A maker of humanoid robots needs a right hand for its arms: an electric five-finger hand that uses human tools, picks small parts from a bench and carries bags and cases by the handle. The forearm is full, so everything that moves the fingers must sit beyond the wrist.

The robot works indoors, in dry and slightly dusty rooms. Its stop button cuts the hand's supply, and the hand must then keep hold of what it carries. The fingers must bend and spread, the thumb must face each of them, and fingertips, fingers and palm must feel contact.

The arm ends in a prosthetic quick-release socket. It takes a 36.8 mm spigot and locks outward into a groove at 38 mm diameter, 6 mm from the spigot's end. A 39.3 mm flange bears on it 11.3 mm from that end. Torque passes through a ten-tooth crown at 35 mm diameter, 1.1 mm deep, with one gap filled toward the palm. Two slots in the socket's wall, on the same side, give access for release. An eight-contact size 1B plug stands in its middle.

The firm builds robots in small series. It has a machine shop and an assembly room with electronics benches, and buys castings, mouldings, sheet work, prints, heat treatment and catalogue parts nearby.

| Target | Value |
|---|---|
| Joints / independently driven | 20 / 15 |
| Length, wrist end to fingertip | 245 mm at most |
| Palm, wide x thick | 95 x 60 mm at most |
| Mass | 600 g |
| Fingertip force, short peak | 40 N |
| Load on hooked fingers | 15 kg, also without power |
| Open hand to fist, unloaded | 2.5 s at most |
| Duty and life | 6 grips a minute, 1 million grips |
| Supply and bus | 24 V, 4 A; EtherCAT, CAN FD or RS485 |
| Volume | 200 a year |
| Cost, parts and labour | 7,000 euros at most |

**Design reasoning**

**What 40 N asks of a finger joint**

The fingertip pad lies about 43 mm beyond the middle joint. If the last joint follows the middle one nearly degree for degree, the pad moves as if on a 60 mm arm, so 40 N on a straight finger needs 2.4 N m. The 15 kg hook load is 37 N a finger. It is the smaller force, but it must hold with the supply cut.

**Screws rather than joint gears or tendons**

Fifteen motors in a hand whose palm is at most 95 x 60 mm must be about 10 mm across. A planetary gearhead of that size allows 0.156 N m. Geared directly to the joint, it needs another 15:1 there, and a brake. A tendon on a drum of 3 mm radius pulls with only 52 N, and needs a brake too.

An M3 x 0.5 screw at 25% efficiency gives 0.156 x 2π x 0.25 / 0.0005 = 490 N. An efficiency below one half also means that the load can't turn the screw back. That replaces fifteen brakes, so I take screws throughout.

Speed settles the ratios. Bending a knuckle by 80 degrees takes 11.9 mm of stroke. At 48,000 rpm a 64:1 gearhead moves 6.25 mm/s and needs 1.9 s; 100:1 moves 4 mm/s and needs 3.0 s, which is too slow. Only the drives for the fingers' middle joints, whose sliders move less as the hand closes, get 100:1. The others pull with 440 N at the peak.

**Three motors under each finger**

Even at the full 95 mm, a finger has 24 mm of width, and three motors abreast take 30. I set them in a zigzag, which is 18 mm wide and leaves 0.5 mm between the nearest two. The fingers then stand at a pitch of 21.2 mm.

The palm narrows toward the wrist. An upright outer motor would reach 41 mm from the centre line, where the shell is at 39, so the two outer bases lean inward by 5 degrees.

Each base is one milled block with three pockets. A bronze slider runs in each pocket, which keeps it from turning. The screw's collar sits between two 3 x 8 x 3.5 thrust ball bearings, so the gearhead's shaft carries torque only.

**Two rods that bend and spread a knuckle**

A finger needs three drives: bend, spread and middle joint. With one motor for each, the bending rod gives 440 N x 7.9 mm = 3.5 N m. The rod to the middle joint pulls behind the knuckle and takes 490 N x 7.5 mm = 3.7 N m from that, so the finger would open.

I therefore let two rods pull side by side on the palm side of the first segment. Together they bend it; against each other they swing it. Together they leave 7.0 - 3.7 = 3.3 N m, against the 2.5 N m that 30 N on a straight finger needs.

All three rods press the finger onto its knuckle block with up to 1,370 N. The 3 mm swing pin carries this in double shear at 97 MPa.

**Reaching past the knuckle**

The third rod pulls a rocker on the knuckle axle. From there a link crosses from the back of the finger to the palm side of the middle joint and bends it. The same link carries a short tip link, so the last joint follows without a motor.

The rod's lever on the middle joint changes with the pose: 3.7 mm straight, 5.0 half bent, 1.9 in the hook. It is largest where a finger pinches.

Two coil springs beside the link push it toward the tip with 10 N, and 16 N in the hook. They keep all three rods in tension and take up the play of the drives.

**A thumb that carries its own drives**

The thumb swings on an upright axis at the heel of the palm. One drive lies across the palm and turns the cradle with 440 N x 7 mm = 3.1 N m. Two more lie head to tail in the metacarpal and work short links. Keeping them in the palm would mean leading two rods through the swing axis.

**The wrist**

Twenty 3 mm balls lock into the arm's groove. They run on a hardened end ring, whose dogs mesh with the arm's crown; one dog is left out, so the hand goes on one way only. Two tabs lift the ball cage to release it.

**Metals and skins at 200 a year**

Chassis, bases and segments are 7075, milled: strong enough for 3 mm pins in thin ears (1,450 N from rods and link on two of 1.6 mm gives 151 MPa, against a yield of about 500), and a third of steel's weight. Screws, rods and axles are 42CrMo4 with a yield of 750 MPa. The most loaded rod eye has 2.3 mm² and sees 210 MPa.

The cost limit decides the shells. If a pair of injection moulds costs 30,000 euros, that is 150 euros a hand in the first year. I print both shells in PA12, 1.2 mm thick, and 3 mm under the palm pad. Only the fingertip covers, thumb cap and boot are moulded, in EPDM of 40 Shore A, because they must fold or stretch. Flat links are laser cut and reamed.

**Power, leads and touch**

Fifteen motors at 0.3 A and 18 V take 81 W, or 3.4 A at 24 V before losses. Two equal driver boards of eight channels lie under the back and the palm; a bridge board above the wrist holds the converter and the buses. Each motor has one flat flex lead.

Twelve touch sensors sit two to a digit and two in the palm. A finger's leads run near the pivots, with a fold that pays out as the joints bend.

**Assembly and service**

Each finger is built on its base as a module: the three drives first, then knuckle block and digit. The modules go onto the chassis over two dowels and two screws each, then come the thumb mount, palm plate, thumb, boards, wrist and shells. Two side screws free the back shell. To change a finger, both shells, both driver boards and the palm plate come off first, and for the middle finger the thumb mount too.

**Check against the brief**

- Joints: met, 20 with 15 driven.
- Spread: met, 10 degrees to either side, though only 5 toward a neighbour that stands still. Touch through the skins and grip on tools: to be tested.
- Thumb facing each finger: missed for the ring and little fingers. With their knuckles bent by 80 degrees, their pads stand 56 and 46 mm in front of the thumb's swing axis and 33 and 54 mm to its side, so the thumb must point inward by at least 30 and 50 degrees; it reaches 20. The cradle must turn at least 30 degrees further inward, and its drive, its stops, the boot and the post beside it must allow that.
- Length: met, 127 + 40.5 + 53.5 = 221 mm.
- Palm: met, 85 mm wide and 52 mm thick over the pad.
- Mass: missed. I estimate 685 g; the motors alone are 15 x 12 = 180 g. I see no cheap way to shed 85 g: can the arm carry them?
- Fingertip force: missed on a straight finger, where 490 N x 3.7 mm over 60 mm gives 30 N before friction. Half bent I expect about 40 N after friction, to be tested. The straight thumb presses with 440 N x 7.3 mm / 97 mm = 33 N; its locked screws must hold the rest. Straight digits would need longer levers, and so close more slowly: must they reach 40 N too, or is the half-bent pinch enough?
- Hook load: to be tested. With the load at the far end of the middle segment, 37 N x 24 mm / 1.9 mm puts 467 N on the rod, and the springs add about 30 N. The locked screw holds this, so the motor's 490 N is no limit. A dropped case can hurt someone, so all that holds a hooked finger must bear twice the load, 2 x 467 N + 30 N = 964 N on the rod. The rod's eye then sees 964 N / 2.3 mm² = 419 MPa, against a yield of 750; the thrust bearings must still be checked against their static rating, the hollow knuckle axle in bending, and the grip proved with the supply cut.
- Closing time: to be tested. The motors' running-light speed gives 1.9 s, which leaves 0.6 s for starting, friction and springs.
- Duty: to be tested. Fifteen motors at 0.7 W, running 3.8 s in every 10, give 4 W; I expect the shells and wrist to shed 8 W. Load, drivers and converter add heat that must be worked out.
- Life: to be tested. The finger springs reach 900 MPa in the full hook, with little fatigue margin if every grip is one; a fatigue sum must clear them, or softer ones replace them. Each knuckle screw makes 48 million turns in its bronze slider, whose wear must be calculated too.
- Supply and buses: current to be tested, since converter losses come on top of 3.4 A; the controllers must cap the sum at 4 A. All three buses are provided.
- Wrist: nominal sizes met for spigot (36.8 mm), flange (39.3 mm at 11.3 mm) and crown (35 mm, 1.1 mm deep). The balls reach 38 mm at 6.15 mm instead of 6: the lock must be checked with the socket's tolerances.
- Cost: not costed; quotes must be held against the 7,000 euros before release. Served by one kind of screw drive used fifteen times, four equal finger bases, printed shells and catalogue motors.

Weak spots still open: about 1.6 mm of play at a fingertip by estimate, in pins that the springs don't load, and a few millimetres at the thumb, which has no spring. Small parts need less: the thumb must get a spring, and the pins closer fits. The finger joints are open to dust, and need seals.

The model that follows doesn't have the thumb's further swing yet. I hold back its release until it has, the hook load is proved, the other open points are settled, and the questions on mass and fingertip force are answered.

design.py (build123d, millimetres) builds the pieces and their assembly, and ends with product, the parts list, where each made piece names the folder of its shop programs. Its other words: bodies: what moves as one, the first standing still; joins: how the copies of a body hold; joints: a tree, each at 0 in the pose drawn; stops: copies that meet at the end of a range; loops: pins that close a linkage; couples: gears, screws, belts and cables; springs: their two ends; cables: drawn only; order: each copy with the way it comes from, and how far; show: about six seconds of the product at work; stands: false if it is held, hung or bolted down; mounted: what a wall, door or bench holds; set: formed after fitting; slings: cloth or cord fast to two bodies; part_of: the larger machine; carries: the load of its use; yearly: how many are made in a year; spec: the ratings, loads, sizes and flows of such a product; drives: what moves each axis; tools: tool points with their payload. Part 1 of 3:

FILE: design.py
"""Five-finger dexterous right hand: 20 joints, of which 15 have a screw drive and 5 follow by a link."""

import functools
import math
from bisect import bisect
from collections import defaultdict
from itertools import accumulate

from build123d import *


# z runs from the wrist face to the fingertips, +y from the back of the hand to the palm. Pairs are (y, z) unless named otherwise.

# Pins and fits
PIN, PIN_HOLE, PIN_SLIP = 2, 2.04, 2.02  # a link pin is locked in one piece by retaining compound and runs in the other; the hole that a locating pin slips into
PIN_COATED, PIVOT_COATED, COAT = 2.06, 3.03, 0.025  # reamed for hard anodising, which closes a hole by COAT
PIVOT, PIVOT_TIGHT = 3, 2.98  # main pivots, and the hole that grips a dowel
DOWEL_OVER = 0.005  # m6
PLAY = 0.03  # taken off a turned shaft that runs
LEAD_IN = 0.3
BUSH_D, BUSH_L, BUSH_SHORT, BUSH_OVER = 4, 3, 2, 0.025  # pressed into H7, flush with its face
PITCH = {2: 0.4, 2.5: 0.45, 3: 0.5}  # ISO coarse threads
CLEAR = {2: 2.2, 2.5: 2.7, 3: 3.2}  # ISO 273, fine
CLEAR_SINTERED = 2.4  # ISO 273, medium: for M2 in the palm shell
SUNK_D = 4.5  # for the head of ISO 10642 M2

# Screw drive, from the floor of its slider's pocket
SCREW_D, SCREW_LEAD = 3, 0.5
SCREW_LONG, SCREW_SHORT = 22, 14.5
COLLAR_D, COLLAR_T = 6.5, 1
SCREW_FLAT, SCREW_FLAT_L = 1, 2.8  # the flat that the gearhead drives: off the axis, long
SHOULDER = 1.2
THRUST_D, THRUST_H, THRUST_WASHER = 8, 3.5, 1  # F3-8M
NOSE_D, NOSE_PITCH, NOSE_L = 9, 0.5, 3  # the gearhead's mounting thread, as sold
NOSE_GAP = 0.3  # under the gearhead's shoulder: the nose is screwed in until it preloads the thrust bearings, and locked there
MOTOR_D, MOTOR_L, GEARHEAD_L, ENCODER_L, ENCODER_FLATS, OUTPUT_D = 10, 27, 11, 1.5, 8, 5
GEARHEADS = {"Gearmotor": 64, "Slow gearmotor": 100}  # three stages each, in one case
GEAR_EFFICIENCY, GEARHEAD_PEAK = 0.73, 0.156  # N m
MOTOR_RPM, MOTOR_TORQUE, MOTOR_PEAK, MOTOR_AMPS = 48000, 0.0009, 0.003, 0.3  # running light; N m, rated and for half a second; at the rated torque
COLLAR_Z = -SHOULDER - THRUST_H
NOSE_Z = COLLAR_Z - COLLAR_T - THRUST_H
MOTOR_Z = NOSE_Z - NOSE_L
SEAT_Z, TAIL_Z = MOTOR_Z + NOSE_GAP, MOTOR_Z - MOTOR_L
BARREL_R = 5.4
SLIDER_W, SLIDER_H, SLIDER_R, SLIDER_HEEL = 6.4, 8.5, 3.05, 2.8
SLIDER_REACH, SLIDER_PIN = 5.2, 6  # its pin: off the screw, above its underside
SLIDE_PLAY, POCKET_WALL = 0.05, 0.9
SLOT = 3.1  # takes a ball, a thumb link, or the swing lever and its shoe
BALL_D, BALL_W = 4, 3
ROD_L, ROD_T, ROD_W, ROD_EYE = 26.3, 1.5, 2.2, 2.8

# Fingers: x, knuckle height, lean of the base, length from the middle joint to the tip
FINGER_PITCH = 21.2
FINGERS = {"index": (-1.5 * FINGER_PITCH, 124, -5, 50), "middle": (-0.5 * FINGER_PITCH, 127, 0, 53.5), "ring": (0.5 * FINGER_PITCH, 127, 0, 50), "little": (1.5 * FINGER_PITCH, 121.5, 5, 40)}
SWING_RANGE, KNUCKLE_RANGE, MIDDLE_RANGE = [-10, 10], [0, 80], [0, 90]  # a finger swings 5 degrees toward a neighbour that stands still, and all the way with it
ROCKER_RANGE, TIP_RANGE, THUMB_TIP_RANGE = [-56, 81], [-1, 73], [-6, 56]  # as the links move them

# Finger base, from the knuckle axis
SWING_Z, SWING_R = -12, 3
BASE_TOP, BASE_FLOOR = -15.5, -39.5
BASE_BACK, BASE_FRONT, BASE_PAD = -9.4, 21.8, 7.8
PAIR_X, PAIR_Y, THIRD_Y = 4, 11, -3.9
LANES = {"right": (PAIR_X, PAIR_Y - SLIDER_REACH, 0), "left": (-PAIR_X, PAIR_Y + SLIDER_REACH, 180), "back": (0, THIRD_Y, 180)}  # x, y, turn
LUG_Y = (-1, 2.9)
BASE_SCREW_X, BASE_SCREW_Z, BASE_PIN_Z, BASE_TIE_X, BASE_TIE_R = 6, -45.5, -49.3, 3, 2.5
BASE_WINDOWS = [(1, -9.5, -4, -5), (1, 6, 11.3, 4), (-1, 10.7, 16, -4), (-1, 0.4, 6.2, -0.4)]  # for grease, and to lighten: side, from y to y, floor x. The pockets' round ends, which guide the sliders, stay whole
BASE_WINDOW_Z = (BASE_FLOOR + 2, BASE_TOP - 5)

# Knuckle
BLOCK_W, BLOCK_WINDOW, BLOCK_HUB_W, HUB_R = 11.4, 7.4, 14.1, 2.9
GUARD_Y, GUARD_T, GUARD_W, GUARD_TOP, GUARD_SHOULDER, GUARD_FOOT = -11.8, 1.2, 7.2, 5.6, 1, -8.7
BLOCK_SILL, CHEEK_T = -5.4, BUSH_SHORT + SLIDE_PLAY
LEDGE_W, LEDGE = 15.3, (-2.9, -1, -6.5, -4.5)  # under each ear
ROCKER_W, ROCKER_EYE = 7.2, 2.2
ROCKER_IN, ROCKER_OUT = (-7.5, 0.2), (-5.5, 4.6)
PULL, PULL_X, PULL_R = (7, 6), 5.5, 2.5  # where the two rods pull on the first segment
AXLE_L = 17.4
HEAD_D, HEAD_T, HEAD_KEY, HEAD_SOCKET = 5, 1, 1.5, 0.7

# First segment: z, half width, half width of the back, back, palm side
FIRST_L, EAR_R = 40.5, 4
FIRST_ROWS = [(-5, 9.9, 7.8, -8.2, 9.6), (0, 9.7, 7.6, -8.2, 9.6), (6, 8.9, 6.9, -8.2, 9.6), (12, 7.9, 5.9, -8, 9), (18, 7.1, 5.1, -7.4, 8), (23, 6.85, 4.8, -6.9, 7.2), (30, 7.15, 5, -6.4, 6.3), (37, 7.8, 5.3, -6, 5.8), (45.5, 8.4, 5.6, -5.8, 5.8)]
FIRST_CROWN, FIRST_EDGE = 0.8, 1.5
ROOT_GAP, ROOT_ARCH = 14.2, (7.3, 11.9)
FORK_GAP, FORK_ARCH = 9.8, (36.7, 34.4)
BRIDGE_Y = 4.7
CHANNEL_W, CHANNEL = 7, [(10.4, 19, -5.9), (15, 37, -4.4)]  # from, to, floor
CHAMBER_W, CHAMBER = 10.7, [(10.4, 18.5, -4.4), (10.4, 35.6, -2.6)]  # for the springs, likewise
PAD_W, PAD_Z, PAD_SEAT, PAD_SLOPE, PAD_HOOK, PAD_SCOOP = 12.8, (12.5, 31.5), 4.7, 8, 1.2, (5.8, 24.5)
PIVOT_SEAT, SLEEVE_D = 7.3, 3.6  # under the screws' heads; the journal that the middle core turns on

# Finger link, middle core and tip, from the middle joint
LINK_PIN, TIP_ANCHOR, TIP_PIN = (3.9, 2.6), (0.5, 4.5), (3.7, 2.3)  # the last from the tip joint
YOKE_W, YOKE_BRIDGE, STEM_W, STEM_H, LINK_FORK_W, LINK_SLOT, EYE_R = 10.5, (4.4, 5.8), 2, 3, 6.2, 2.6, 2
YOKE_NECK = (YOKE_BRIDGE[1] + 1.3, 2.1)  # where the yoke runs into the stem: along the link, radius
# Two springs push the link toward the tip with 10 N, 16 N in the hook. They keep all three rods in tension, and so take up the play of the three drives
SPRING_WIRE, SPRING_D, SPRING_COILS, SPRING_FREE, SPRING_FITTED = 0.45, 4, 24, 35, 21.7
SPRING_X, SPRING_RISE, SPRING_FOOT, SPIGOT = 3.15, 1.6, 8, (2.5, 13)  # beside the stem, toward the palm from it, along it; the pin that guides each
WING_W, WING_T, WING_HALF = 9.5, 1, 1.7
LEG_T, LEG_RIB_Y = 1.2, -1.5  # the pad's leg under a spring; the y at which the rib behind it ends
MIDDLE_L, MIDDLE_W, MIDDLE_GAP = 24, 9.6, 6.5
MIDDLE_BACK, MIDDLE_FRONT, MIDDLE_WEB, MIDDLE_NOTCH, MIDDLE_END = -4.6, 5.2, 1.1, 5.3, 2.9
TIP_W, TIP_HUB, TIP_FACE, TIP_LONG, TIP_SHORT = 6.3, 2.7, 2.9, 22, 12
TIP_SLOT_TOP, TIP_WINDOW = 5.7, (3.1, 8, 3)  # the window that lightens a long core: wide, from, short of the end
TIP_LINK_T, TIP_LINK_W, TIP_LINK_EYE, TIP_LINK_BOW = 2.5, 2, 1.9, 0.5
COVER_START, COVER_SHOULDER, COVER_DOME = 4.3, 8.8, 9.5
COVER_HALF, COVER_BACK, COVER_FRONT = (7.9, 7.25), (-6.3, -5.7), (7, 6.6)  # at the root, at the nail
COVER_FLANK, COVER_CROWN_R, COVER_SLOPE = 1.2, 36, 0.018  # the back is a flat crown between two flanks
COVER_WALL, COVER_FREE = 0.8, ((9, 11.5), 30)  # the free skin over the tip joint: from its root (back, palm side) to its end
COVER_FOLD = (8.3, 21.5, 2.6)  # the crease where it folds inward: y, z, radius
NAIL_W, NAIL_L, NAIL_SUNK, NAIL_T, NAIL_EDGE = 11.6, 13.4, 0.3, 0.8, -1
SENSOR, PALM_SENSOR = (5, 5, 0.8), (14, 14, 0.8)

FINGER_LINK_L = math.dist(ROCKER_OUT, (LINK_PIN[0], FIRST_L + LINK_PIN[1]))
FINGER_LINK_LEAN = math.degrees(math.asin((LINK_PIN[0] - ROCKER_OUT[0]) / FINGER_LINK_L))
TIP_LINK_L = math.dist(TIP_ANCHOR, (TIP_PIN[0], MIDDLE_L + TIP_PIN[1]))
ROCKER_LEAN = math.degrees(math.atan2(ROCKER_OUT[0] - ROCKER_IN[0], ROCKER_OUT[1] - ROCKER_IN[1]))

# Thumb: its swing axis stands upright at (x, y); it is drawn turned outward by THUMB_YAW and bent by THUMB_BEND
THUMB_AXIS, THUMB_YAW, THUMB_BEND = (-22, 27), 16, 28
THUMB_SWING_RANGE, THUMB_BASE_RANGE, THUMB_MIDDLE_RANGE = [-36, 34], [0, 50], [-3, 57]
THUMB_Z, THUMB_OFFSET, META_L = 50, 12, 68
SWING_DRIVE_Z, SWING_ARM, SWING_FLOOR, SWING_MOUTH = 36.5, 7, 11.3, -6
LEVER_R, LEVER_W, LEVER_ROOT, SHOE, SHOE_T = 9.2, 12, 4.1, 3.6, 2.8
CRADLE_W, CRADLE_TOP, ARM_T = 7, 62, 4
LIP_GAP = 0.3  # from the lip over the swing slider's nose to the cradle's spindle and lever
WAY_MOUTH = (1, 0.6)  # the lever's way opens out for its cutter's shank: long, a side
STOP_D, STOP_REACH, STOP_H, STOP_RIM = 3, 5.1, 1.7, 6.8  # a peg on the cradle runs between two shoulders of the mount's upper jaw
META_W, META_GAP, META_LANE, META_FLOOR, META_MOUTH, META_HUB = 11.6, 7.2, 5.6, 21.4, 7.5, 3.2
THUMB_LEVER, THUMB_LINK_L, THUMB_LINK_T, THUMB_EYE = 8, 10, 2.5, 2.2
META_RISE = META_LANE + SLIDER_REACH - THUMB_LEVER  # each joint lies so far off the metacarpal's centre line
CRADLE_PIN = (3.4, -7.5)  # from the base joint
PHALANX_PIN, THUMB_ANCHOR = (5.6, 5.7), (-3.9, 1.6)  # from the middle joint
PHALANX_L = THUMB_ANCHOR[1] - TIP_PIN[1] + math.sqrt(TIP_LINK_L**2 - (TIP_PIN[0] - THUMB_ANCHOR[0]) ** 2)
PHALANX_ROWS = [(-5, 9.6, -7, 8.6), (5, 9.6, -7.2, 8.6), (11, 9.5, -7.3, 8.2), (17, 9.3, -7.2, 7.8)]  # z, half width, back, pad side
THUMB_TIP_L, CAP_GAP = 41, 0.25
CAP_BEVELS = (7, 58)  # the wedges that let the cap turn with the tip: open on its back, under its skin on the pad side
BOOT_WALL, BOOT_STRETCH = 1, 0.3
BOOT_ROOT = (-21.5, 51.5, 17.5, 24.5)  # x, z, half width, half height, where it sits on the palm
BOOT_ROWS = [(17, 54, 16, 20.5), (24, 53.5, 14.8, 19), (37, 54, 13.3, 17.5), (50, 55, 12, 16), (63, 55, 11.3, 15.3), (71, 55, 9.4, 14.2)]  # along the thumb, z, half width, half height
BOOT_FOLD, BOOT_PITCH, BOOT_CUFF = 1.3, 13, (42, 67.6)  # the cuff's opening, from z to z

# Wrist, on the prosthetic quick-release pattern
WRIST_Y, WRIST_TOP = 5, 19.5
COLLAR = (42, 14.8, 39.4, 17.5)  # diameter, underside, recess, its floor
FLANGE = (39.3, 11.3, 14.3)  # diameter, from, to
FLANGE_POCKET = (35.6, 1.7)  # round the chassis' boss: diameter, deep
FLANGE_NOTCHES, FLANGE_NOTCH, SHELL_KEY = 32, (2, 0.5), (2, 0.5)  # wide, deep
PLUG_D, PLUG_MOUTH, PLUG_WEB, PLUG_PILOT = 32, 29.4, 10.1, 16
CAGE_D, CAGE_Z, THRUST_RING_T = 36.8, (1.8, 7.7), 1.5
WRIST_BALL, WRIST_BALLS, WRIST_BALL_R, WRIST_BALL_Z, WRIST_BALL_PLAY = 3, 20, 17.52, 6.15, 0.06
END_RING_D, END_NOTCHES, END_NOTCH = 35, 10, (4.8, 1.1)
BALL_LIFT, BALL_DROP = 1.75, 0.65  # pushed up against the spring, the balls drop into a groove; locked, they stand 0.5 below its edge
RELEASE_TABS, RELEASE_W, RELEASE_R = (45, 135), 6, 22  # on the palm side
WRIST_PCD, COLLAR_WEB = 22, 1
WRIST_PIN = (0, WRIST_PCD / 2)  # clocks the end ring and the plug on the chassis
SOCKET_D, SOCKET_FLATS, SOCKET_FLANGE, SOCKET_BORE, SOCKET_MOUTH = 12, 10.5, (14, 1.5), 9, 11  # push-pull size 1B
SOCKET_Z, SOCKET_L, SOCKET_PIN, SOCKET_PIN_R, SOCKET_SCREW_Z = 4.5, 19, 0.7, 1.9, 8  # its flange's seat; its length without the pins
SOCKET_PINS = [(-SOCKET_PIN_R * math.sin(2 * math.pi * k / 7), SOCKET_PIN_R * math.cos(2 * math.pi * k / 7)) for k in range(7)] + [(0, 0)]  # the first lies at the key
SOCKET_GUARD = (14.2, END_NOTCH[1])  # the rim round the socket's flange, which a plug meets first: bore, end
SOCKET_TAIL, RECEPTACLE_D, RECEPTACLE_RIM = 0.5, 0.9, (1.2, 0.2)  # its print pins; the board's holes for their spring receptacles, and their rims
SET_SCREW_L = 2.5

# Chassis, plates and boards
CHASSIS_T, FOOT_D, FOOT_BOSS, FOOT_RIM, FOOT_TOP, NECK_Y, SPINE_W = 3, 36.4, 27, 2.5, 22.5, -4.4, 2.6
CHASSIS_Y = BASE_BACK - CHASSIS_T
MOUNT_Y, MOUNT_SUNK, MOUNT_SCREWS = 2, 7.4, [(-7.8, 36.5), (-2.2, 36.5)]  # (x, z)
MOUNT_TONGUE, MOUNT_LIP = 6, 1.2  # the mount's foot lies between two lips
SHELL_POSTS = [(-20.5, 97), (0, 100), (20.5, 97)]  # (x, z) where the back shell leans on the chassis
SIDE_SCREW, SIDE_SCREW_X, SIDE_LUG_X, SIDE_LUG_R = (-3, 64.5), 40.5, (33.2, 37.2), 2.8  # one on each side holds the back shell
PLATE_T, PLATE_TIE, POST_T = 2, (-8.5, 63.5), 4
PALM_SCREWS = [(-31.5, 96), (31.5, 96), (30, 62.5)]  # (x, z)
BOARD_W, BOARD_H, BOARD_T, GAP_PAD_T, SHIM_T, SHIM_D = 54, 33, 1, 0.6, 0.5, 4
BOARD_HOLES = [(-24, 6), (24, 6)]
BACK_BOARD_Z, PALM_BOARD_Z = 63.5, 86
CHANNEL_PITCH = 6.5
MOTOR_PLUGS = [((k - 3.5) * CHANNEL_PITCH, -13 + 5 * (k % 2)) for k in range(8)]  # on a driver board, in two staggered rows
SENSOR_PLUGS = [(u, 13.5) for u in (-22, -14.5, -8, 8, 14.5, 22)]
BUS_PLUG = (0, 12)
BRIDGE_PLUGS = {"back": (8.5, 1.3), "palm": (11.5, 12.6), "thumb": (-9, 20)}
WRIST_BOARD_Z, WRIST_BOARD_HOLES = FOOT_TOP + 3, [(-15.6, WRIST_Y), (15.6, WRIST_Y)]

# Shells: z, left, right, back, palm, fullness of the back, fullness of the palm
SHELL_WALL, SINTER_PLAY = 1.2, 0.25
SHELL_FOOT = WRIST_TOP + SINTER_PLAY
SKIN = [(19.5, -21.2, 21.2, -16.2, 26.2, 2, 2), (26, -26, 27.1, -17.2, 27.3, 2.4, 2.8), (33, -31.2, 33.4, -18.1, 28.3, 3, 3.8), (40, -36.4, 37.5, -18.7, 29, 3.5, 4.6), (47, -39.5, 39.7, -19, 29.3, 3.9, 5), (57, -41.5, 40.8, -19.2, 29.3, 4.2, 5.5), (72, -42.8, 41.4, -19, 29.3, 4.5, 5.5),
        (90, -43.1, 41.8, -18, 29.3, 4.8, 5.5), (100, -43.1, 42.1, -17, 29, 5.2, 5.5), (107, -43.2, 42.2, -16.1, 27.2, 6.5, 6), (113, -43.5, 41.5, -15.3, 23, 9, 6), (118, -42.5, 40.9, -14.7, 20, 9, 6), (123, -41.5, 40.6, -14.2, 18, 9, 6)]
SEAM = (WRIST_Y, 1)  # y of the seam at the wrist and at the fingers
KNUCKLE_BULGE = (2, 6, 6.5, -23)  # high, wide, long, below the knuckle axis
PALM_DRAFT = (0.1, 62, 78)  # above the thumb, the palm's side draws in: slope, growing from z to z
MOUND = (1.7, 27, 6)  # the thumb's mound stands out at the heel: by, z, long
SHELL_TOP = {"index": (117.6, 119.9), "middle": (121.5, 121.5), "ring": (121.5, 121.5), "little": (116, 116)}  # left, right
SLOT_W, SLOT_Z = 3.8, 106.8
PALM_TOP, PALM_SLOT_W, PALM_SLOT_Z, PALM_WINDOW = {"index": 113, "middle": 113, "ring": 113, "little": 111}, 2, 108.6, (15, 17.5)
PALM_FACE, PALM_FLOOR, PALM_PAD_T, BOOT_SEAT = 29.6, 31.2, 1.5, 31.6  # under the pad the shell is 3 thick
PALM_RAIL, PALM_POST, PALM_FOOT = (27.6, 29.2, 73, 95), (4, 66, 2), (-1.5, 38, 2.5)  # they lead a grip's force past the board, into the palm plate and the thumb mount
PALM_PAD = [(-26, 79, 5), (2, 79, 9), (2, 42, 5), (22, 42, 8), (26, 66, 10), (26, 102, 5), (-26, 102, 5)]  # (x, z, radius)
PALM_SENSORS = [(-8, 91), (14, 72)]  # (x, z)

X, Y, Z = Vector(1, 0, 0), Vector(0, 1, 0), Vector(0, 0, 1)
ON_BASE = (Align.CENTER, Align.CENTER, Align.MIN)
ADD, CUT, TRIM = Mode.ADD, Mode.SUBTRACT, Mode.INTERSECT


# ---------------------------------------------------------------- sketches and features
def belt(*wheels):
    """The outline that runs anticlockwise round circles (u, v, radius); a negative radius is a hollow."""
    runs = []
    for (u0, v0, r0), (u1, v1, r1) in zip(wheels, wheels[1:] + wheels[:1]):
        turn = math.atan2(v1 - v0, u1 - u0) - math.acos((r0 - r1) / math.hypot(u1 - u0, v1 - v0))
        out = Vector(math.cos(turn), math.sin(turn))
        runs.append((Vector(u0, v0) + out * r0, Vector(u1, v1) + out * r1))
    edges = []
    for (a, b), (c, _) in zip(runs, runs[1:] + runs[:1]):
        edges.append(Edge.make_line(a, b))
        if (c - b).length > 1e-6:
            edges.append(Edge.make_tangent_arc(b, b - a, c))
    return Face(Wire(edges))


def outline(*corners):
    """A polygon through (u, v) or (u, v, corner radius)."""
    points, edges, ends = [Vector(*c[:2]) for c in corners], [], []
    for k, corner in enumerate(corners):
        here = points[k]
        back, on = (points[k - 1] - here).normalized(), (points[(k + 1) % len(points)] - here).normalized()
        short = (corner[2] if len(corner) > 2 else 0) / math.tan(math.radians(back.get_angle(on)) / 2)
        ends.append((here + back * short, here + on * short, -back))
    for (a, b, way), (c, _, _) in zip(ends, ends[1:] + ends[:1]):
        if (b - a).length > 1e-6:
            edges.append(Edge.make_tangent_arc(a, way, b))
        if (c - b).length > 1e-6:
            edges.append(Edge.make_line(b, c))
    return Face(Wire(edges))


def symmetric(*half):
    """An outline from the corners of its right half."""
    return outline(*half, *[(-c[0], *c[1:]) for c in reversed(half)])


def panel(u0, u1, v0, v1, r=0):
    return outline((u0, v0, r), (u1, v0, r), (u1, v1, r), (u0, v1, r))


def disc(u, v, r):
    return Face(Wire.make_circle(r, Plane((u, v, 0))))


def oval(u, v, half_u, half_v):
    return Face(Wire([Edge.make_ellipse(max(half_u, half_v), min(half_u, half_v), Plane((u, v, 0), x_dir=X if half_u > half_v else Y))]))


def along_x(sketch, start, end, mode=ADD):
    """Extrudes a (y, z) sketch."""
    extrude(Plane.YZ.offset(start) * sketch, amount=end - start, dir=X, mode=mode)


def along_y(sketch, start, end, mode=ADD):
    """Extrudes an (x, z) sketch."""
    extrude(Plane.XZ.offset(-start) * sketch, amount=end - start, dir=Y, mode=mode)


def along_z(sketch, start, end, mode=ADD):
    """Extrudes an (x, y) sketch."""
    extrude(Plane.XY.offset(start) * sketch, amount=end - start, dir=Z, mode=mode)


def across(sketch, width, mode=ADD):
    """Extrudes a (y, z) sketch to both sides."""
    along_x(sketch, -width / 2, width / 2, mode)


def turned(*profile, mode=ADD):
    """Revolves (radius, z) corners about z."""
    revolve(Plane.XZ * outline(*profile), Axis.Z, mode=mode)


def bore(at, way, *profile):
    """Cuts a hole whose wall runs through (radius, depth) corners."""
    sketch = outline((0, profile[0][1]), *profile, *([(0, profile[-1][1])] if profile[-1][0] else []))
    revolve(Plane(at, z_dir=way).location * Plane.XZ.location * sketch, Axis(at, way), mode=CUT)


def hole(at, way, d, depth, lead=0):
    bore(at, way, *([(d / 2 + lead, 0), (d / 2, lead)] if lead else [(d / 2, 0)]), (d / 2, depth))


def cross_hole(spot, d, width, lead=0):
    """A pin's hole along x at (y, z), with its lead-in on the right."""
    hole((width / 2, *spot), -X, d, width, lead)


def tapped(at, way, d, depth):
    """A blind coarse thread, drilled two pitches deeper."""
    core, end = (d - PITCH[d]) / 2, depth + 2 * PITCH[d]
    bore(at, way, (d / 2, 0), (d / 2, depth), (core, depth), (core, end), (0, end + core * math.tan(math.radians(20))))


def countersunk(at, way, depth):
    bore(at, way, (SUNK_D / 2, 0), (CLEAR[2] / 2, (SUNK_D - CLEAR[2]) / 2), (CLEAR[2] / 2, depth))


def hex_socket(z, key, depth):
    """For an ISO 2936 key, sunk from z downward."""
    corner = key / math.sqrt(3)
    along_z(outline(*[(corner * math.cos(k * math.pi / 3), corner * math.sin(k * math.pi / 3)) for k in range(6)]), z - depth, z, CUT)


def between(rows, at):
    """The row at that place, on curves that pass through the rows and never overshoot them."""
    k = min(max(bisect([r[0] for r in rows], at) - 1, 0), len(rows) - 2)
    step = rows[k + 1][0] - rows[k][0]
    t = (at - rows[k][0]) / step

    def slope(j, i):
        a, b = ((rows[m + 1][i] - rows[m][i]) / (rows[m + 1][0] - rows[m][0]) for m in (max(j - 1, 0), min(j, len(rows) - 2)))
        return 2 * a * b / (a + b) if a * b > 0 else 0

    return [(1 + 2 * t) * (1 - t) ** 2 * rows[k][i] + t * (1 - t) ** 2 * step * slope(k, i) + t * t * (3 - 2 * t) * rows[k + 1][i] + t * t * (t - 1) * step * slope(k + 1, i) for i in range(1, len(rows[0]))]


def steps(start, end, count):
    return [start + (end - start) * k / count for k in range(count + 1)]


def full_curve(turn, n):
    """A point of the unit section: n = 2 is a circle, 6 nearly a square."""
    c, s = math.cos(turn), math.sin(turn)
    r = (abs(c) ** n + abs(s) ** n) ** (-1 / n)
    return r * c, r * s


def ring_section(plane, half, low, high, n, count=24):
    """A closed section, half wide to each side, from low to high."""
    points = [full_curve(t, n) for t in steps(math.pi / 2, 2.5 * math.pi, count)[:-1]]
    return Wire([Edge.make_spline([plane.from_local_coords((half * c, (low + high) / 2 + (high - low) / 2 * s, 0)) for c, s in points], periodic=True, parameters=list(range(count + 1)))])


def bell(distance, width):
    return math.exp(-((distance / width) ** 2))


def swung(spot, angle):
    """(y, z) turned about x as a finger bends, toward the palm."""
    c, s = math.cos(math.radians(angle)), math.sin(math.radians(angle))
    return spot[0] * c + spot[1] * s, spot[1] * c - spot[0] * s


# ---------------------------------------------------------------- screw drive
def slider_section(grow=0):
    return panel(-SLIDER_W / 2 - grow, SLIDER_W / 2 + grow, -SLIDER_HEEL - grow, SLIDER_REACH + SLIDER_W / 2 + grow, SLIDER_R + grow)


def drive_seat(place, depth):
    """Cuts what a screw drive needs: the slider's pocket, the bearings' bore and the thread for the gearhead's nose."""
    extrude(place * slider_section(SLIDE_PLAY), amount=depth, dir=Plane(place).z_dir, mode=CUT)
    core, thread, deep = (NOSE_D - NOSE_PITCH) / 2, NOSE_L + 1.5 * NOSE_PITCH - NOSE_GAP, -SEAT_Z - SHOULDER
    bore((place * Pos(0, 0, SEAT_Z)).position, Plane(place).z_dir, (NOSE_D / 2, 0), (NOSE_D / 2, thread), (core, thread), (core, deep), (SCREW_D / 2 + 0.2, deep), (SCREW_D / 2 + 0.2, -SEAT_Z))


def nose_thread(place):
    return {"male": False, "d": NOSE_D, "pitch": NOSE_PITCH, "from": list((place * Pos(0, 0, SEAT_Z)).position), "to": list((place * Pos(0, 0, NOSE_Z + 1.5 * NOSE_PITCH)).position)}


def make_lead_screw(length=SCREW_LONG):
    r, tail = SCREW_D / 2, MOTOR_Z + 0.2
    journal = r - PLAY / 2
    with BuildPart() as screw:
        turned((0, tail), (journal - LEAD_IN, tail), (journal, tail + LEAD_IN), (journal, COLLAR_Z - COLLAR_T), (COLLAR_D / 2, COLLAR_Z - COLLAR_T), (COLLAR_D / 2, COLLAR_Z),
               (journal, COLLAR_Z), (journal, -SHOULDER), (r, -SHOULDER), (r, length - LEAD_IN), (r - LEAD_IN, length), (0, length))
        along_z(panel(SCREW_FLAT, SCREW_D, -SCREW_D, SCREW_D), tail, tail + SCREW_FLAT_L, CUT)
    return screw.part


def make_short_lead_screw():
    return make_lead_screw(SCREW_SHORT)


def make_slider():
    """Its foot and its heel take the rod's tilting moment into the pocket's two ends."""
    with BuildPart() as slider:
        along_z(slider_section(), 0, SLIDER_H)
        chamfer(slider.edges().group_by(Axis.Z)[0], LEAD_IN)
        along_z(panel(-SLOT / 2, SLOT / 2, SLIDER_REACH - ROD_EYE - 0.2, 2 * SLIDER_REACH, 1.05), 0, SLIDER_H, CUT)
        hole((0, 0, 0), Z, SCREW_D, SLIDER_H)
        cross_hole((SLIDER_REACH, SLIDER_PIN), PIN_HOLE, SLIDER_W, LEAD_IN)
    return slider.part


def rod_outline(eye):
    neck = 2 * ROD_EYE
    low = math.sqrt((eye + neck) ** 2 - (ROD_W / 2 + neck) ** 2) + 0.01
    side = ROD_W / 2 + neck
    return belt((0, 0, eye), (side, low, -neck), (side, ROD_L - low, -neck), (0, ROD_L, eye), (-side, ROD_L - low, -neck), (-side, low, -neck))


def make_push_rod():
    """Its eyes are swaged round the balls."""
    with BuildPart() as rod:
        across(rod_outline(ROD_EYE), ROD_T)
        with Locations((0, 0, 0), (0, 0, ROD_L)):
            Sphere(BALL_D / 2 + 0.02, rotation=(0, 90, 0), mode=CUT)
    return rod.part


def make_push_rod_blank():
    with BuildPart() as rod:
        across(rod_outline(ROD_EYE), ROD_T)
        for z in (0, ROD_L):
            cross_hole((0, z), BALL_D + 0.02, ROD_T)
    return rod.part


def make_rod_ball():
    with BuildPart() as ball:
        Sphere(BALL_D / 2, rotation=(0, 90, 0))
        Box(BALL_W, BALL_D, BALL_D, mode=TRIM)
        cross_hole((0, 0), PIN_HOLE, BALL_D)
    return ball.part


def make_gearmotor():
    """Brushless coreless motor between its planetary gearhead and its encoder, whose cap has flats for a tubular key. The flex leaves the cap's middle."""
    r, joint, cap = MOTOR_D / 2, MOTOR_Z - GEARHEAD_L, TAIL_Z + ENCODER_L
    with BuildPart() as motor:
        turned((0, TAIL_Z), (r - 0.5, TAIL_Z), (r - 0.2, TAIL_Z + LEAD_IN), (r - 0.2, cap), (r, cap), (r, joint - 0.3), (r - 0.2, joint), (r, joint + 0.3), (r, MOTOR_Z), (NOSE_D / 2, MOTOR_Z),
               (NOSE_D / 2, NOSE_Z - LEAD_IN), (NOSE_D / 2 - LEAD_IN, NOSE_Z), (OUTPUT_D / 2 + 0.05, NOSE_Z), (OUTPUT_D / 2 + 0.05, MOTOR_Z - 1), (0, MOTOR_Z - 1))
        for side in (-1, 1):
            along_z(panel(-r, r, side * ENCODER_FLATS / 2, side * r), TAIL_Z, cap, CUT)
    return motor.part


def make_gearmotor_output():
    with BuildPart() as output:
        along_z(disc(0, 0, OUTPUT_D / 2), MOTOR_Z - 1, NOSE_Z - 0.2)
        along_z(disc(0, 0, SCREW_D / 2) & panel(-SCREW_D, SCREW_FLAT + PLAY, -SCREW_D, SCREW_D), MOTOR_Z, NOSE_Z, CUT)
    return output.part


def make_housing_washer():
    with BuildPart() as washer:
        Cylinder(THRUST_D / 2, THRUST_WASHER, align=ON_BASE)
        Hole(SCREW_D / 2 + 0.1)
    return washer.part


def make_shaft_washer():
    r, bore_r, seat = THRUST_D / 2 - 0.1, SCREW_D / 2, THRUST_H - THRUST_WASHER
    with BuildPart() as washer:
        turned((bore_r + 0.5, THRUST_WASHER), (r - 0.5, THRUST_WASHER), (r - 0.5, seat), (r, seat), (r, THRUST_H), (bore_r, THRUST_H), (bore_r, seat), (bore_r + 0.5, seat))
    return washer.part


# ---------------------------------------------------------------- finger
def lane(name):
    x, y, turn = LANES[name]
    return Pos(x, y, BASE_FLOOR) * Rot(0, 0, turn)


BASE_TAPS = [((side * BASE_SCREW_X, BASE_BACK, BASE_SCREW_Z), Y) for side in (-1, 1)] + [((BASE_TIE_X, BASE_FRONT, BASE_SCREW_Z), -Y)]
BASE_PINS = [((side * BASE_SCREW_X, BASE_BACK, BASE_PIN_Z), Y) for side in (-1, 1)]
BASE_TAP_L, BASE_PIN_L = 4.6, 3.5


def make_finger_base():
    half, r = SLIDER_W / 2 + SLIDE_PLAY + POCKET_WALL, SLIDER_R + SLIDE_PLAY + POCKET_WALL
    wide, back = PAIR_X + half, THIRD_Y - SLIDER_REACH - half
    near, far = PAIR_Y + half, LANES["left"][1] + SLIDER_HEEL + SLIDE_PLAY + POCKET_WALL
    barrel, end, r_barrel, post = PAIR_X + BARREL_R, LANES["left"][1] + BARREL_R, BARREL_R - 0.1, BASE_TIE_X + BASE_TIE_R
    with BuildPart() as base:
        along_z(outline((-half, back, r), (half, back, r), (half, 0.8, 3.1), (wide, 3.4, 3), (wide, near, r), (2.4, near, 3.1), (-1.5, far, 3), (-wide, far, r), (-wide, 7.8, 3), (-half, 4, 3.1)), BASE_FLOOR - SHOULDER, BASE_TOP)
        along_z(outline((-BASE_PAD, BASE_BACK, 1), (BASE_PAD, BASE_BACK, 1), (BASE_PAD, 0.5, 3.1), (barrel, 3.2, 3), (barrel, 7.7, r_barrel), (-1.3, end, r_barrel), (-barrel, end, r_barrel),
                        (-barrel, 13.4, 3), (-2.4, 5.5, 3.1), (-BASE_PAD, -2.5, 2)), BASE_FLOOR + SEAT_Z, BASE_FLOOR)
        along_z(outline((-PAIR_X, near), (0, 6), (post, 6), (post, BASE_FRONT, 0.5), (-PAIR_X, BASE_FRONT)), BASE_SCREW_Z - BASE_TIE_R, BASE_SCREW_Z + BASE_TIE_R)
        along_z(panel(0, post, 6, near), BASE_SCREW_Z, BASE_FLOOR - SHOULDER)
        along_y(belt((SWING_R - 0.5, BASE_TOP - 1, 0.5), (0, SWING_Z, SWING_R), (0.5 - SWING_R, BASE_TOP - 1, 0.5)), *LUG_Y)
        for name in LANES:
            drive_seat(lane(name), BASE_TOP - BASE_FLOOR)
        for side, start, end, floor in BASE_WINDOWS:
            along_x(panel(start, end, *BASE_WINDOW_Z, 2.6), floor, side * barrel, CUT)
        along_z(disc(-PAIR_X - 0.3, PAIR_Y - 1.6, SLIDER_R + SLIDE_PLAY), BASE_TOP - 7, BASE_TOP, CUT)  # the left rod leans out of its pocket
        hole((0, LUG_Y[1], SWING_Z), -Y, PIVOT_TIGHT, LUG_Y[1] - LUG_Y[0], LEAD_IN)
        for at, way in BASE_PINS:
            bore(at, way, (PIN_SLIP / 2 + LEAD_IN, 0), (PIN_SLIP / 2, LEAD_IN), (PIN_SLIP / 2, BASE_PIN_L + 0.9), (0, BASE_PIN_L + 1.2))
        for at, way in BASE_TAPS:
            tapped(at, way, 2, BASE_TAP_L)
    return base.part


def make_knuckle_block():
    """A bush in each cheek, 6 apart, carries the finger on the base's pin."""
    half, low, front, back = BLOCK_W / 2, SWING_Z - SWING_R, LUG_Y[1] + CHEEK_T, LUG_Y[0] - CHEEK_T
    inner = GUARD_Y + GUARD_T
    with BuildPart() as block:
        across(outline((GUARD_Y, GUARD_FOOT), (back, GUARD_FOOT), (back, low), (front, low), (front, GUARD_FOOT), (HUB_R, BLOCK_SILL), (HUB_R, HUB_R, HUB_R), (-HUB_R, HUB_R, HUB_R),
                       (-HUB_R, BLOCK_SILL, 1.6), (inner, BLOCK_SILL, 1.6), (inner, GUARD_TOP), (GUARD_Y, GUARD_TOP, 1)), BLOCK_W)
        along_y(symmetric((1.9, low, SWING_R - 0.1), (half, GUARD_FOOT - 0.3), (half, GUARD_TOP)), GUARD_Y, front, TRIM)
        for side in (-1, 1):
            along_y(outline((side * GUARD_W / 2, GUARD_SHOULDER), (side * BLOCK_W, GUARD_SHOULDER), (side * BLOCK_W, 2 * GUARD_TOP), (side * GUARD_W / 2, 2 * GUARD_TOP)), GUARD_Y, inner, CUT)
        across(disc(0, 0, HUB_R), BLOCK_HUB_W)
        across(panel(*LEDGE), LEDGE_W)
        along_z(panel(-BLOCK_WINDOW / 2, BLOCK_WINDOW / 2, inner, 2 * front, 1.6), GUARD_FOOT, GUARD_TOP, CUT)
        across(panel(LUG_Y[0] - SLIDE_PLAY, LUG_Y[1] + SLIDE_PLAY, low, GUARD_FOOT), BLOCK_W, CUT)
        for side in (-1, 1):
            hole((side * BLOCK_HUB_W / 2, 0, 0), X * -side, BUSH_D, BLOCK_HUB_W / 2, LEAD_IN)
        for face, way in ((front, -Y), (back, Y)):
            hole((0, face, SWING_Z), way, BUSH_D, CHEEK_T, LEAD_IN)
    return block.part


ROCKER_PINS = [swung(spot, -ROCKER_LEAN) for spot in (ROCKER_IN, ROCKER_OUT)]
ROCKER_BRIDGE = ROCKER_PINS[0][1] + ROD_EYE + 0.2


def make_rocker():
    """With the link's pin straight above the rod's. That one runs in it over its whole width."""
    with BuildPart() as rocker:
        across(belt((0, 0, HUB_R), *((*spot, ROCKER_EYE) for spot in ROCKER_PINS[::-1])), ROCKER_W)
        across(panel(GUARD_Y, 2 * HUB_R, -2 * HUB_R, ROCKER_BRIDGE), SLOT, CUT)
        cross_hole((0, 0), PIVOT_COATED, ROCKER_W, LEAD_IN)
        for spot in ROCKER_PINS:
            cross_hole(spot, PIN_COATED, ROCKER_W, LEAD_IN)
    return rocker.part


def first_section(z):
    """A crowned back, two flanks, upright sides and a flat palm side."""
    half, top, back, front = between(FIRST_ROWS, z)
    edge, r = back + FIRST_CROWN, FIRST_EDGE
    right = [Edge.make_tangent_arc((half, 0, z), -Y, (top, edge, z)), Edge.make_line((half, 0, z), (half, front - r, z)), Edge.make_tangent_arc((half, front - r, z), Y, (half - r, front, z))]
    return Wire([Edge.make_three_point_arc((-top, edge, z), (0, back, z), (top, edge, z)), *right, Edge.make_line((half - r, front, z), (r - half, front, z)), *(e.mirror(Plane.YZ) for e in right)])


def arch(half, spring, crown, foot):
    """An opening with an elliptic end."""
    return oval(0, spring, half, abs(crown - spring)) + panel(-half, half, min(spring, foot), max(spring, foot))


def make_first_segment():
    wide, end = 2 * FIRST_ROWS[0][1] + 1, FIRST_L + 2 * EAR_R
    with BuildPart() as segment:
        add(Solid.make_loft([first_section(z) for z in steps(FIRST_ROWS[0][0], FIRST_ROWS[-1][0], 14)]))
        across(belt((0, 0, EAR_R), (*PULL, PULL_R), (9, 12, 1), (7, 28, 1), (8.3, 36.5, -4), (0, FIRST_L, EAR_R), (-6, 31, 2), (-8, 13, 1), (-8.4, 4.7, -4)), wide, TRIM)
        along_y(arch(ROOT_GAP / 2, *ROOT_ARCH, -2 * EAR_R), -wide, BRIDGE_Y, CUT)
        along_y(panel(-ROOT_GAP / 2, ROOT_GAP / 2, -2 * EAR_R, PULL[1] - PULL_R), BRIDGE_Y, wide, CUT)
        for side in (-1, 1):  # the rods' eyes
            along_y(panel(side * (PULL_X + 0.025) - SLOT / 2 - 0.025, side * (PULL_X + 0.025) + SLOT / 2 + 0.025, -2 * EAR_R, PULL[1] + ROD_EYE + 1.4, SLOT / 2), BRIDGE_Y, wide, CUT)
        for width, stretches in ((CHANNEL_W, CHANNEL), (CHAMBER_W, CHAMBER)):
            for start, stop, floor in stretches:
                along_y(panel(-width / 2, width / 2, start, stop, 2.1), floor, wide, CUT)
        along_y(panel(-wide, wide, PAD_Z[0], PAD_Z[1] + PAD_HOOK + 2 * SINTER_PLAY), PAD_SEAT, wide, CUT)
        along_y(panel(-FORK_GAP / 2, FORK_GAP / 2, FORK_ARCH[1] - 1, end, 1.6), CHANNEL[1][2], wide, CUT)
        along_y(arch(FORK_GAP / 2 - 0.05, *FORK_ARCH, end), -wide, CHANNEL[1][2], CUT)
        cross_hole((0, 0), PIVOT, wide)
        cross_hole(PULL, PIN_HOLE, wide)
        cross_hole((0, FIRST_L), PIVOT, wide)
        for side in (-1, 1):
            hole((side * AXLE_L / 2, 0, 0), X * side, HEAD_D + 0.2, wide)
            hole((side * PIVOT_SEAT, 0, FIRST_L), X * side, HEAD_D + 0.2, wide)
        hole((wide / 2, LINK_PIN[0], FIRST_L + LINK_PIN[1]), -X, PIN + 0.2, wide / 2)  # the way in for the link's pin
    return segment.part


PAD_MIDDLE = sum(PAD_Z) / 2
PAD_FACE = Pos(0, 8.2, PAD_MIDDLE) * Rot(PAD_SLOPE - 90, 0, 0)  # z stands out of the pad
LINK_PLACE = Pos(0, *ROCKER_OUT) * Rot(-FINGER_LINK_LEAN, 0, 0)
SPRING_PLACES = [LINK_PLACE * Pos(side * SPRING_X, SPRING_RISE, SPRING_FOOT) for side in (-1, 1)]


def on_link(rise, along):
    """(y, z) in the first segment of a place beside the straight finger's link."""
    return tuple(a + b for a, b in zip(ROCKER_OUT, swung((rise, along), FINGER_LINK_LEAN)))


def make_segment_pad():
    """Its two legs seat the springs."""
    gap, butt, low = SINTER_PLAY, CHAMBER[0][0], SPRING_RISE - SPRING_D / 2
    yoke = symmetric((YOKE_W / 2, 0), (YOKE_W / 2, YOKE_BRIDGE[1] + gap), (STEM_W / 2 + gap, YOKE_NECK[0] + gap, YOKE_NECK[1] - gap), (STEM_W / 2 + gap, PAD_Z[0]))
    with BuildPart() as pad:
        across(outline(on_link(low, SPRING_FOOT), on_link(low, SPRING_FOOT - LEG_T), (0, butt), (3 * PAD_SEAT, butt), on_link(4 * PAD_SEAT, SPRING_FOOT + 6), on_link(2 * SPRING_D, SPRING_FOOT + 6), on_link(SPRING_D, SPRING_FOOT)), CHAMBER_W)
        along_y(panel(gap - CHAMBER_W / 2, CHAMBER_W / 2 - gap, butt, 2 * PAD_MIDDLE, 2.4), CHAMBER[0][2] + gap, PAD_W, TRIM)
        along_y(panel(-CHANNEL_W / 2, CHANNEL_W / 2, butt - PAD_HOOK, butt + 2 * gap), LEG_RIB_Y, BRIDGE_Y - SLIDE_PLAY)
        along_y(panel(-STEM_W / 2 - gap, STEM_W / 2 + gap, 0, PAD_MIDDLE), -PAD_W, PAD_SEAT, CUT)
        extrude(LINK_PLACE * Plane.XZ.location * yoke, amount=EYE_R + gap, both=True, mode=CUT)  # clear of the link's yoke
        along_y(panel(-PAD_W / 2, PAD_W / 2, PAD_Z[0] + gap, PAD_Z[1], 2), PAD_SEAT, 3 * PAD_SEAT)
        along_y(panel(-CHAMBER_W / 2, CHAMBER_W / 2, PAD_SCOOP[1], 2 * PAD_MIDDLE), 0, PAD_SCOOP[0], CUT)  # over the link's wings
        with Locations(*SPRING_PLACES):
            Cylinder(SPIGOT[0] / 2, SPIGOT[1], align=ON_BASE)
        with Locations(PAD_FACE):
            Box(2 * PAD_W, 2 * PAD_MIDDLE, PAD_W, align=ON_BASE, mode=CUT)
            Box(SENSOR[0] + 0.4, SENSOR[1] + 0.4, 2 * SENSOR[2], mode=CUT)
        hole((0, PAD_SEAT, PAD_MIDDLE), Y, 3, PAD_SEAT)  # the sensor's leads
    return pad.part


def make_finger_spring():
    with BuildPart() as spring:
        Cylinder(SPRING_D / 2, SPRING_FITTED, align=ON_BASE)
        Hole(SPRING_D / 2 - SPRING_WIRE)
    return spring.part


LINK_ANCHOR = tuple(a + b for a, b in zip((0, FINGER_LINK_L), swung((TIP_ANCHOR[0] - LINK_PIN[0], TIP_ANCHOR[1] - LINK_PIN[1]), -FINGER_LINK_LEAN)))

def make_finger_link():
    """From the rocker's pin along z: the yoke, the stem with a wing for each spring, and the fork that works the middle core and carries the tip link."""
    length, low = FINGER_LINK_L, FINGER_LINK_L - 2.9
    anchor, neck, seat = LINK_ANCHOR, STEM_H / 2 + 3, SPRING_FOOT + SPRING_FITTED
    with BuildPart() as link:
        across(belt((0, 0, EYE_R), (neck, 9, -3), (neck, length - 6, -3), (0, length, EYE_R), (*anchor, TIP_LINK_EYE), (-neck, length - 5, -3), (-neck, 9, -3)), YOKE_W)
        along_y(symmetric((YOKE_W / 2, -2 * EYE_R), (YOKE_W / 2, YOKE_BRIDGE[1], 1.4), (STEM_W / 2, *YOKE_NECK), (STEM_W / 2, low - 0.5, 1.6), (LINK_FORK_W / 2, low + 0.3, 1.2), (LINK_FORK_W / 2, length + 6)), -8, 8, TRIM)
        along_y(panel(-BLOCK_WINDOW / 2, BLOCK_WINDOW / 2, -8, YOKE_BRIDGE[0], 1.1), -8, 8, CUT)
        along_y(panel(-LINK_SLOT / 2, LINK_SLOT / 2, length - 1.6, length + 8, 1.1), -8, 8, CUT)
        across(panel(SPRING_RISE - WING_HALF, SPRING_RISE + WING_HALF, seat, seat + WING_T), WING_W)
        for spot in ((0, 0), (0, length), anchor):
            cross_hole(spot, PIN_COATED, YOKE_W)
    return link.part


def middle_profile():
    return belt((0, 0, EAR_R), (*LINK_PIN, EYE_R), (MIDDLE_FRONT + 3.2, 6.6, -3.2), (MIDDLE_FRONT - 2, MIDDLE_L - 8, 2), (0, MIDDLE_L, MIDDLE_END), (MIDDLE_BACK + 2, MIDDLE_L - 5, 2), (MIDDLE_BACK + 2, MIDDLE_NOTCH, 2))


def make_middle_core():
    with BuildPart() as core:
        across(middle_profile(), MIDDLE_W)
        across(panel(MIDDLE_BACK + MIDDLE_WEB, 2 * MIDDLE_FRONT, -2 * EAR_R, 2 * MIDDLE_L), MIDDLE_GAP, CUT)
        for start, end in ((-2 * EAR_R, MIDDLE_NOTCH), (MIDDLE_L - 4.5, 2 * MIDDLE_L)):
            along_y(panel(-MIDDLE_GAP / 2, MIDDLE_GAP / 2, start, end, 2.1), 2 * MIDDLE_BACK, 0, CUT)
        cross_hole((0, 0), SLEEVE_D, MIDDLE_W)
        cross_hole(LINK_PIN, PIN_COATED, MIDDLE_W, LEAD_IN)
        cross_hole((0, MIDDLE_L), PIN_COATED, MIDDLE_W, LEAD_IN)
    return core.part


def tip_profile(length):
    return belt((0, 0, TIP_HUB), (*TIP_PIN, TIP_LINK_EYE), (TIP_FACE + 1.6, 5.75, -1.6), (TIP_FACE - 1, length - 1, 1), (-0.5, length - 2.5, 2.4))


def make_tip_core(length=TIP_LONG):
    with BuildPart() as core:
        across(tip_profile(length), TIP_W)
        along_y(panel(-LINK_SLOT / 2, LINK_SLOT / 2, -2 * TIP_HUB, TIP_SLOT_TOP, 1.1), -2 * TIP_HUB, 2 * MIDDLE_FRONT, CUT)
        if length > TIP_SHORT:
            wide, start, short = TIP_WINDOW
            across(panel(-wide / 2, wide / 2, start, length - short, wide / 2), TIP_W, CUT)
        for spot in ((0, 0), TIP_PIN):
            cross_hole(spot, PIN_COATED, TIP_W, LEAD_IN)
    return core.part


def make_short_tip_core():
    return make_tip_core(TIP_SHORT)


def make_tip_link():
    """At its root the shank bows toward the back, round the pin that it passes when the digit is bent."""
    neck = 3
    side = TIP_LINK_W / 2 + neck

    def low(off):
        return math.sqrt((TIP_LINK_EYE + neck) ** 2 - off**2) + 0.01

    near, far = side - TIP_LINK_BOW, side + TIP_LINK_BOW
    with BuildPart() as link:
        across(belt((0, 0, TIP_LINK_EYE), (near, low(near), -neck), (side, TIP_LINK_L - low(side), -neck), (0, TIP_LINK_L, TIP_LINK_EYE), (-side, TIP_LINK_L - low(side), -neck), (-far, low(far), -neck)), TIP_LINK_T)
        for z in (0, TIP_LINK_L):
            cross_hole((0, z), PIN_HOLE, TIP_LINK_T)
    return link.part


def fingertip(start, length, dome, half, back, front, less=0):
    """A fingertip's skin, which tapers from its root to its nail and closes over the last stretch; less shrinks it all round."""
    shoulder = length - dome
    rows = [(start, half[0], back[0], front[0]), (start + 2, half[0], back[0], front[0]), (shoulder - 4, half[1], back[1], front[1]), (shoulder, half[1], back[1], front[1])]
    sections = []
    for z in steps(start, shoulder, max(round((shoulder - start) / 3), 3)):
        w, b, f = between(rows, z)
        sections.append(ring_section(Plane.XY.offset(z), w - less, b + less, f - less, 2.9))
    for turn in steps(0, math.radians(84), 8)[1:]:
        size, rise = full_curve(turn, 2.3)
        sections.append(ring_section(Plane.XY.offset(shoulder + (dome - less) * rise), (half[1] - less) * size, (back[1] + less) * size, (front[1] - less) * size, 2.3 + 0.6 * size**2))
    return Solid.make_loft(sections)


@functools.cache
def cover_skin(length, less=0):
    """All lengths end alike, and so share one nail."""
    start, wide = COVER_START - 1, 2 * COVER_HALF[0]
    with BuildPart() as skin:
        add(fingertip(start, length, COVER_DOME, COVER_HALF, [b - COVER_FLANK for b in COVER_BACK], COVER_FRONT, less))
        crown = disc(0, COVER_BACK[1] + COVER_CROWN_R, COVER_CROWN_R - less) & panel(-wide, wide, -wide, wide)
        extrude(Pos(0, 0, length - NAIL_L) * crown, amount=length, dir=(0, COVER_SLOPE, 1), both=True, mode=TRIM)
    return skin.part


def nail_outline(length, less=0):
    half, root = NAIL_W / 2 - less, length - NAIL_L + less
    return symmetric((half - 2.5, root, 8), (half, root + 1, 1.2), (half, length + 1))


def make_nail():
    """A hard nail for picking up thin things."""
    length = FINGERS["little"][3]
    with BuildPart() as nail:
        along_y(nail_outline(length, 0.15), 2 * COVER_BACK[0], NAIL_EDGE - 0.15)
        add(cover_skin(length, NAIL_SUNK), mode=TRIM)
        add(cover_skin(length, NAIL_SUNK + NAIL_T), mode=CUT)
    return nail.part


def tip_room(joint, core):
    """Cuts the room for a tip core and its sensor."""
    eye, face = TIP_PIN[0] + TIP_LINK_EYE + 0.2, TIP_FACE + SENSOR[2]
    across(outline((-3, joint), (eye, joint), (eye, joint + 3.6, 1), (face, joint + 6, 1), (face, joint + core, 1), (-3, joint + core, 2)), TIP_W + 0.1, CUT)


@functools.cache
def make_tip_cover(length=FINGERS["index"][3]):
    """One sleeve of 40 Shore A, with a bed for the nail. Only its root band and its tip are bonded. The thin skin between stands clear of the cores, folds at its crease, and takes 0.1 N m to bend fully."""
    half, wide, (roots, end), (y, z, r) = MIDDLE_W / 2, COVER_HALF[0] + 0.3, COVER_FREE, COVER_FOLD
    with BuildPart() as hollow:
        add(cover_skin(length, COVER_WALL))
        across(outline((-wide, roots[0]), (wide, roots[1]), (wide, end), (-wide, min(end, length - NAIL_L - 2.2))), 2 * wide, TRIM)
        across(disc(y, z, r + COVER_WALL), 2 * wide, CUT)
    with BuildPart() as bed:
        along_y(nail_outline(length), 2 * COVER_BACK[0], NAIL_EDGE)
        add(cover_skin(length, NAIL_SUNK + NAIL_T), mode=CUT)
    with BuildPart() as cover:
        add(cover_skin(length))
        add(bed.part, mode=CUT)
        along_y(symmetric((half + 0.4, COVER_START), (wide, COVER_SHOULDER - 2.2, 5), (wide, length + 1)), -wide, wide, TRIM)
        across(outline((0, 0), (wide, 0), (wide, COVER_SHOULDER - 0.4), (0, COVER_START)), 2 * wide, CUT)
        for room in (panel(MIDDLE_BACK, MIDDLE_FRONT, 0, MIDDLE_L - 6), disc(0, MIDDLE_L, MIDDLE_END + 0.3)):
            across(room, MIDDLE_W + 0.1, CUT)
        add(hollow.part, mode=CUT)
        across(disc(y, z, r), 2 * wide, CUT)
        tip_room(MIDDLE_L, TIP_LONG if length - MIDDLE_L > TIP_LONG else TIP_SHORT)
        along_y(panel(-MIDDLE_GAP / 2, MIDDLE_GAP / 2, 0, MIDDLE_NOTCH, 1.5), -wide, 0, CUT)
    return cover.part


def make_long_tip_cover():
    return make_tip_cover(FINGERS["middle"][3])


def make_short_tip_cover():
    return make_tip_cover(FINGERS["little"][3])


AXLE_TAP = 4.6


def make_axle():
    """Hardened and ground: the ears bend it most where it is hollow for the screws."""
    r, half = (PIVOT - PLAY) / 2, AXLE_L / 2
    with BuildPart() as axle:
        turned((0, -half), (r - 0.15, -half), (r, LEAD_IN - half), (r, half - LEAD_IN), (r - 0.15, half), (0, half))
        for side in (-1, 1):
            tapped((0, 0, side * half), Z * -side, 2, AXLE_TAP)
    return axle.part


AXLE_SCREW_L = 4
SLEEVE_IN, SLEEVE_OUT = (MIDDLE_GAP - FORK_GAP) / 2, PIVOT_SEAT - FORK_GAP / 2 - 0.15  # from its shoulder


def make_axle_screw():
    """A bought wafer head screw."""
    with BuildPart() as screw:
        turned((0, -AXLE_SCREW_L), (0.75, -AXLE_SCREW_L), (1, 0.25 - AXLE_SCREW_L), (1, 0), (HEAD_D / 2, 0), (HEAD_D / 2, HEAD_T - 0.3), (HEAD_D / 2 - 0.4, HEAD_T), (0, HEAD_T))
        hex_socket(HEAD_T, HEAD_KEY, HEAD_SOCKET)
    return screw.part


def make_pivot_sleeve():
    """Goes through the middle core's cheek from within. A screw draws its shoulder against the first segment's ear."""
    spigot, journal = (PIVOT - PLAY) / 2, (SLEEVE_D - COAT - PLAY) / 2
    with BuildPart() as sleeve:
        turned((1, SLEEVE_IN), (journal, SLEEVE_IN), (journal, 0), (spigot, 0), (spigot, SLEEVE_OUT - LEAD_IN), (spigot - 0.15, SLEEVE_OUT), (1, SLEEVE_OUT))
    return sleeve.part


# ---------------------------------------------------------------- thumb
SWING_LANE = Location(Plane((THUMB_AXIS[0] + SWING_FLOOR, THUMB_AXIS[1] - SWING_ARM - SLIDER_REACH, SWING_DRIVE_Z), x_dir=Z, z_dir=-X))
CRADLE_FOOT = SWING_DRIVE_Z - BALL_W / 2
MOUNT_TAP_L = 5.7


def stop_spot(swing, reach=STOP_REACH):
    """(x, y) of the cradle's peg at that swing."""
    yaw = math.radians(THUMB_YAW + swing)
    return THUMB_AXIS[0] - reach * math.sin(yaw), THUMB_AXIS[1] + reach * math.cos(yaw)
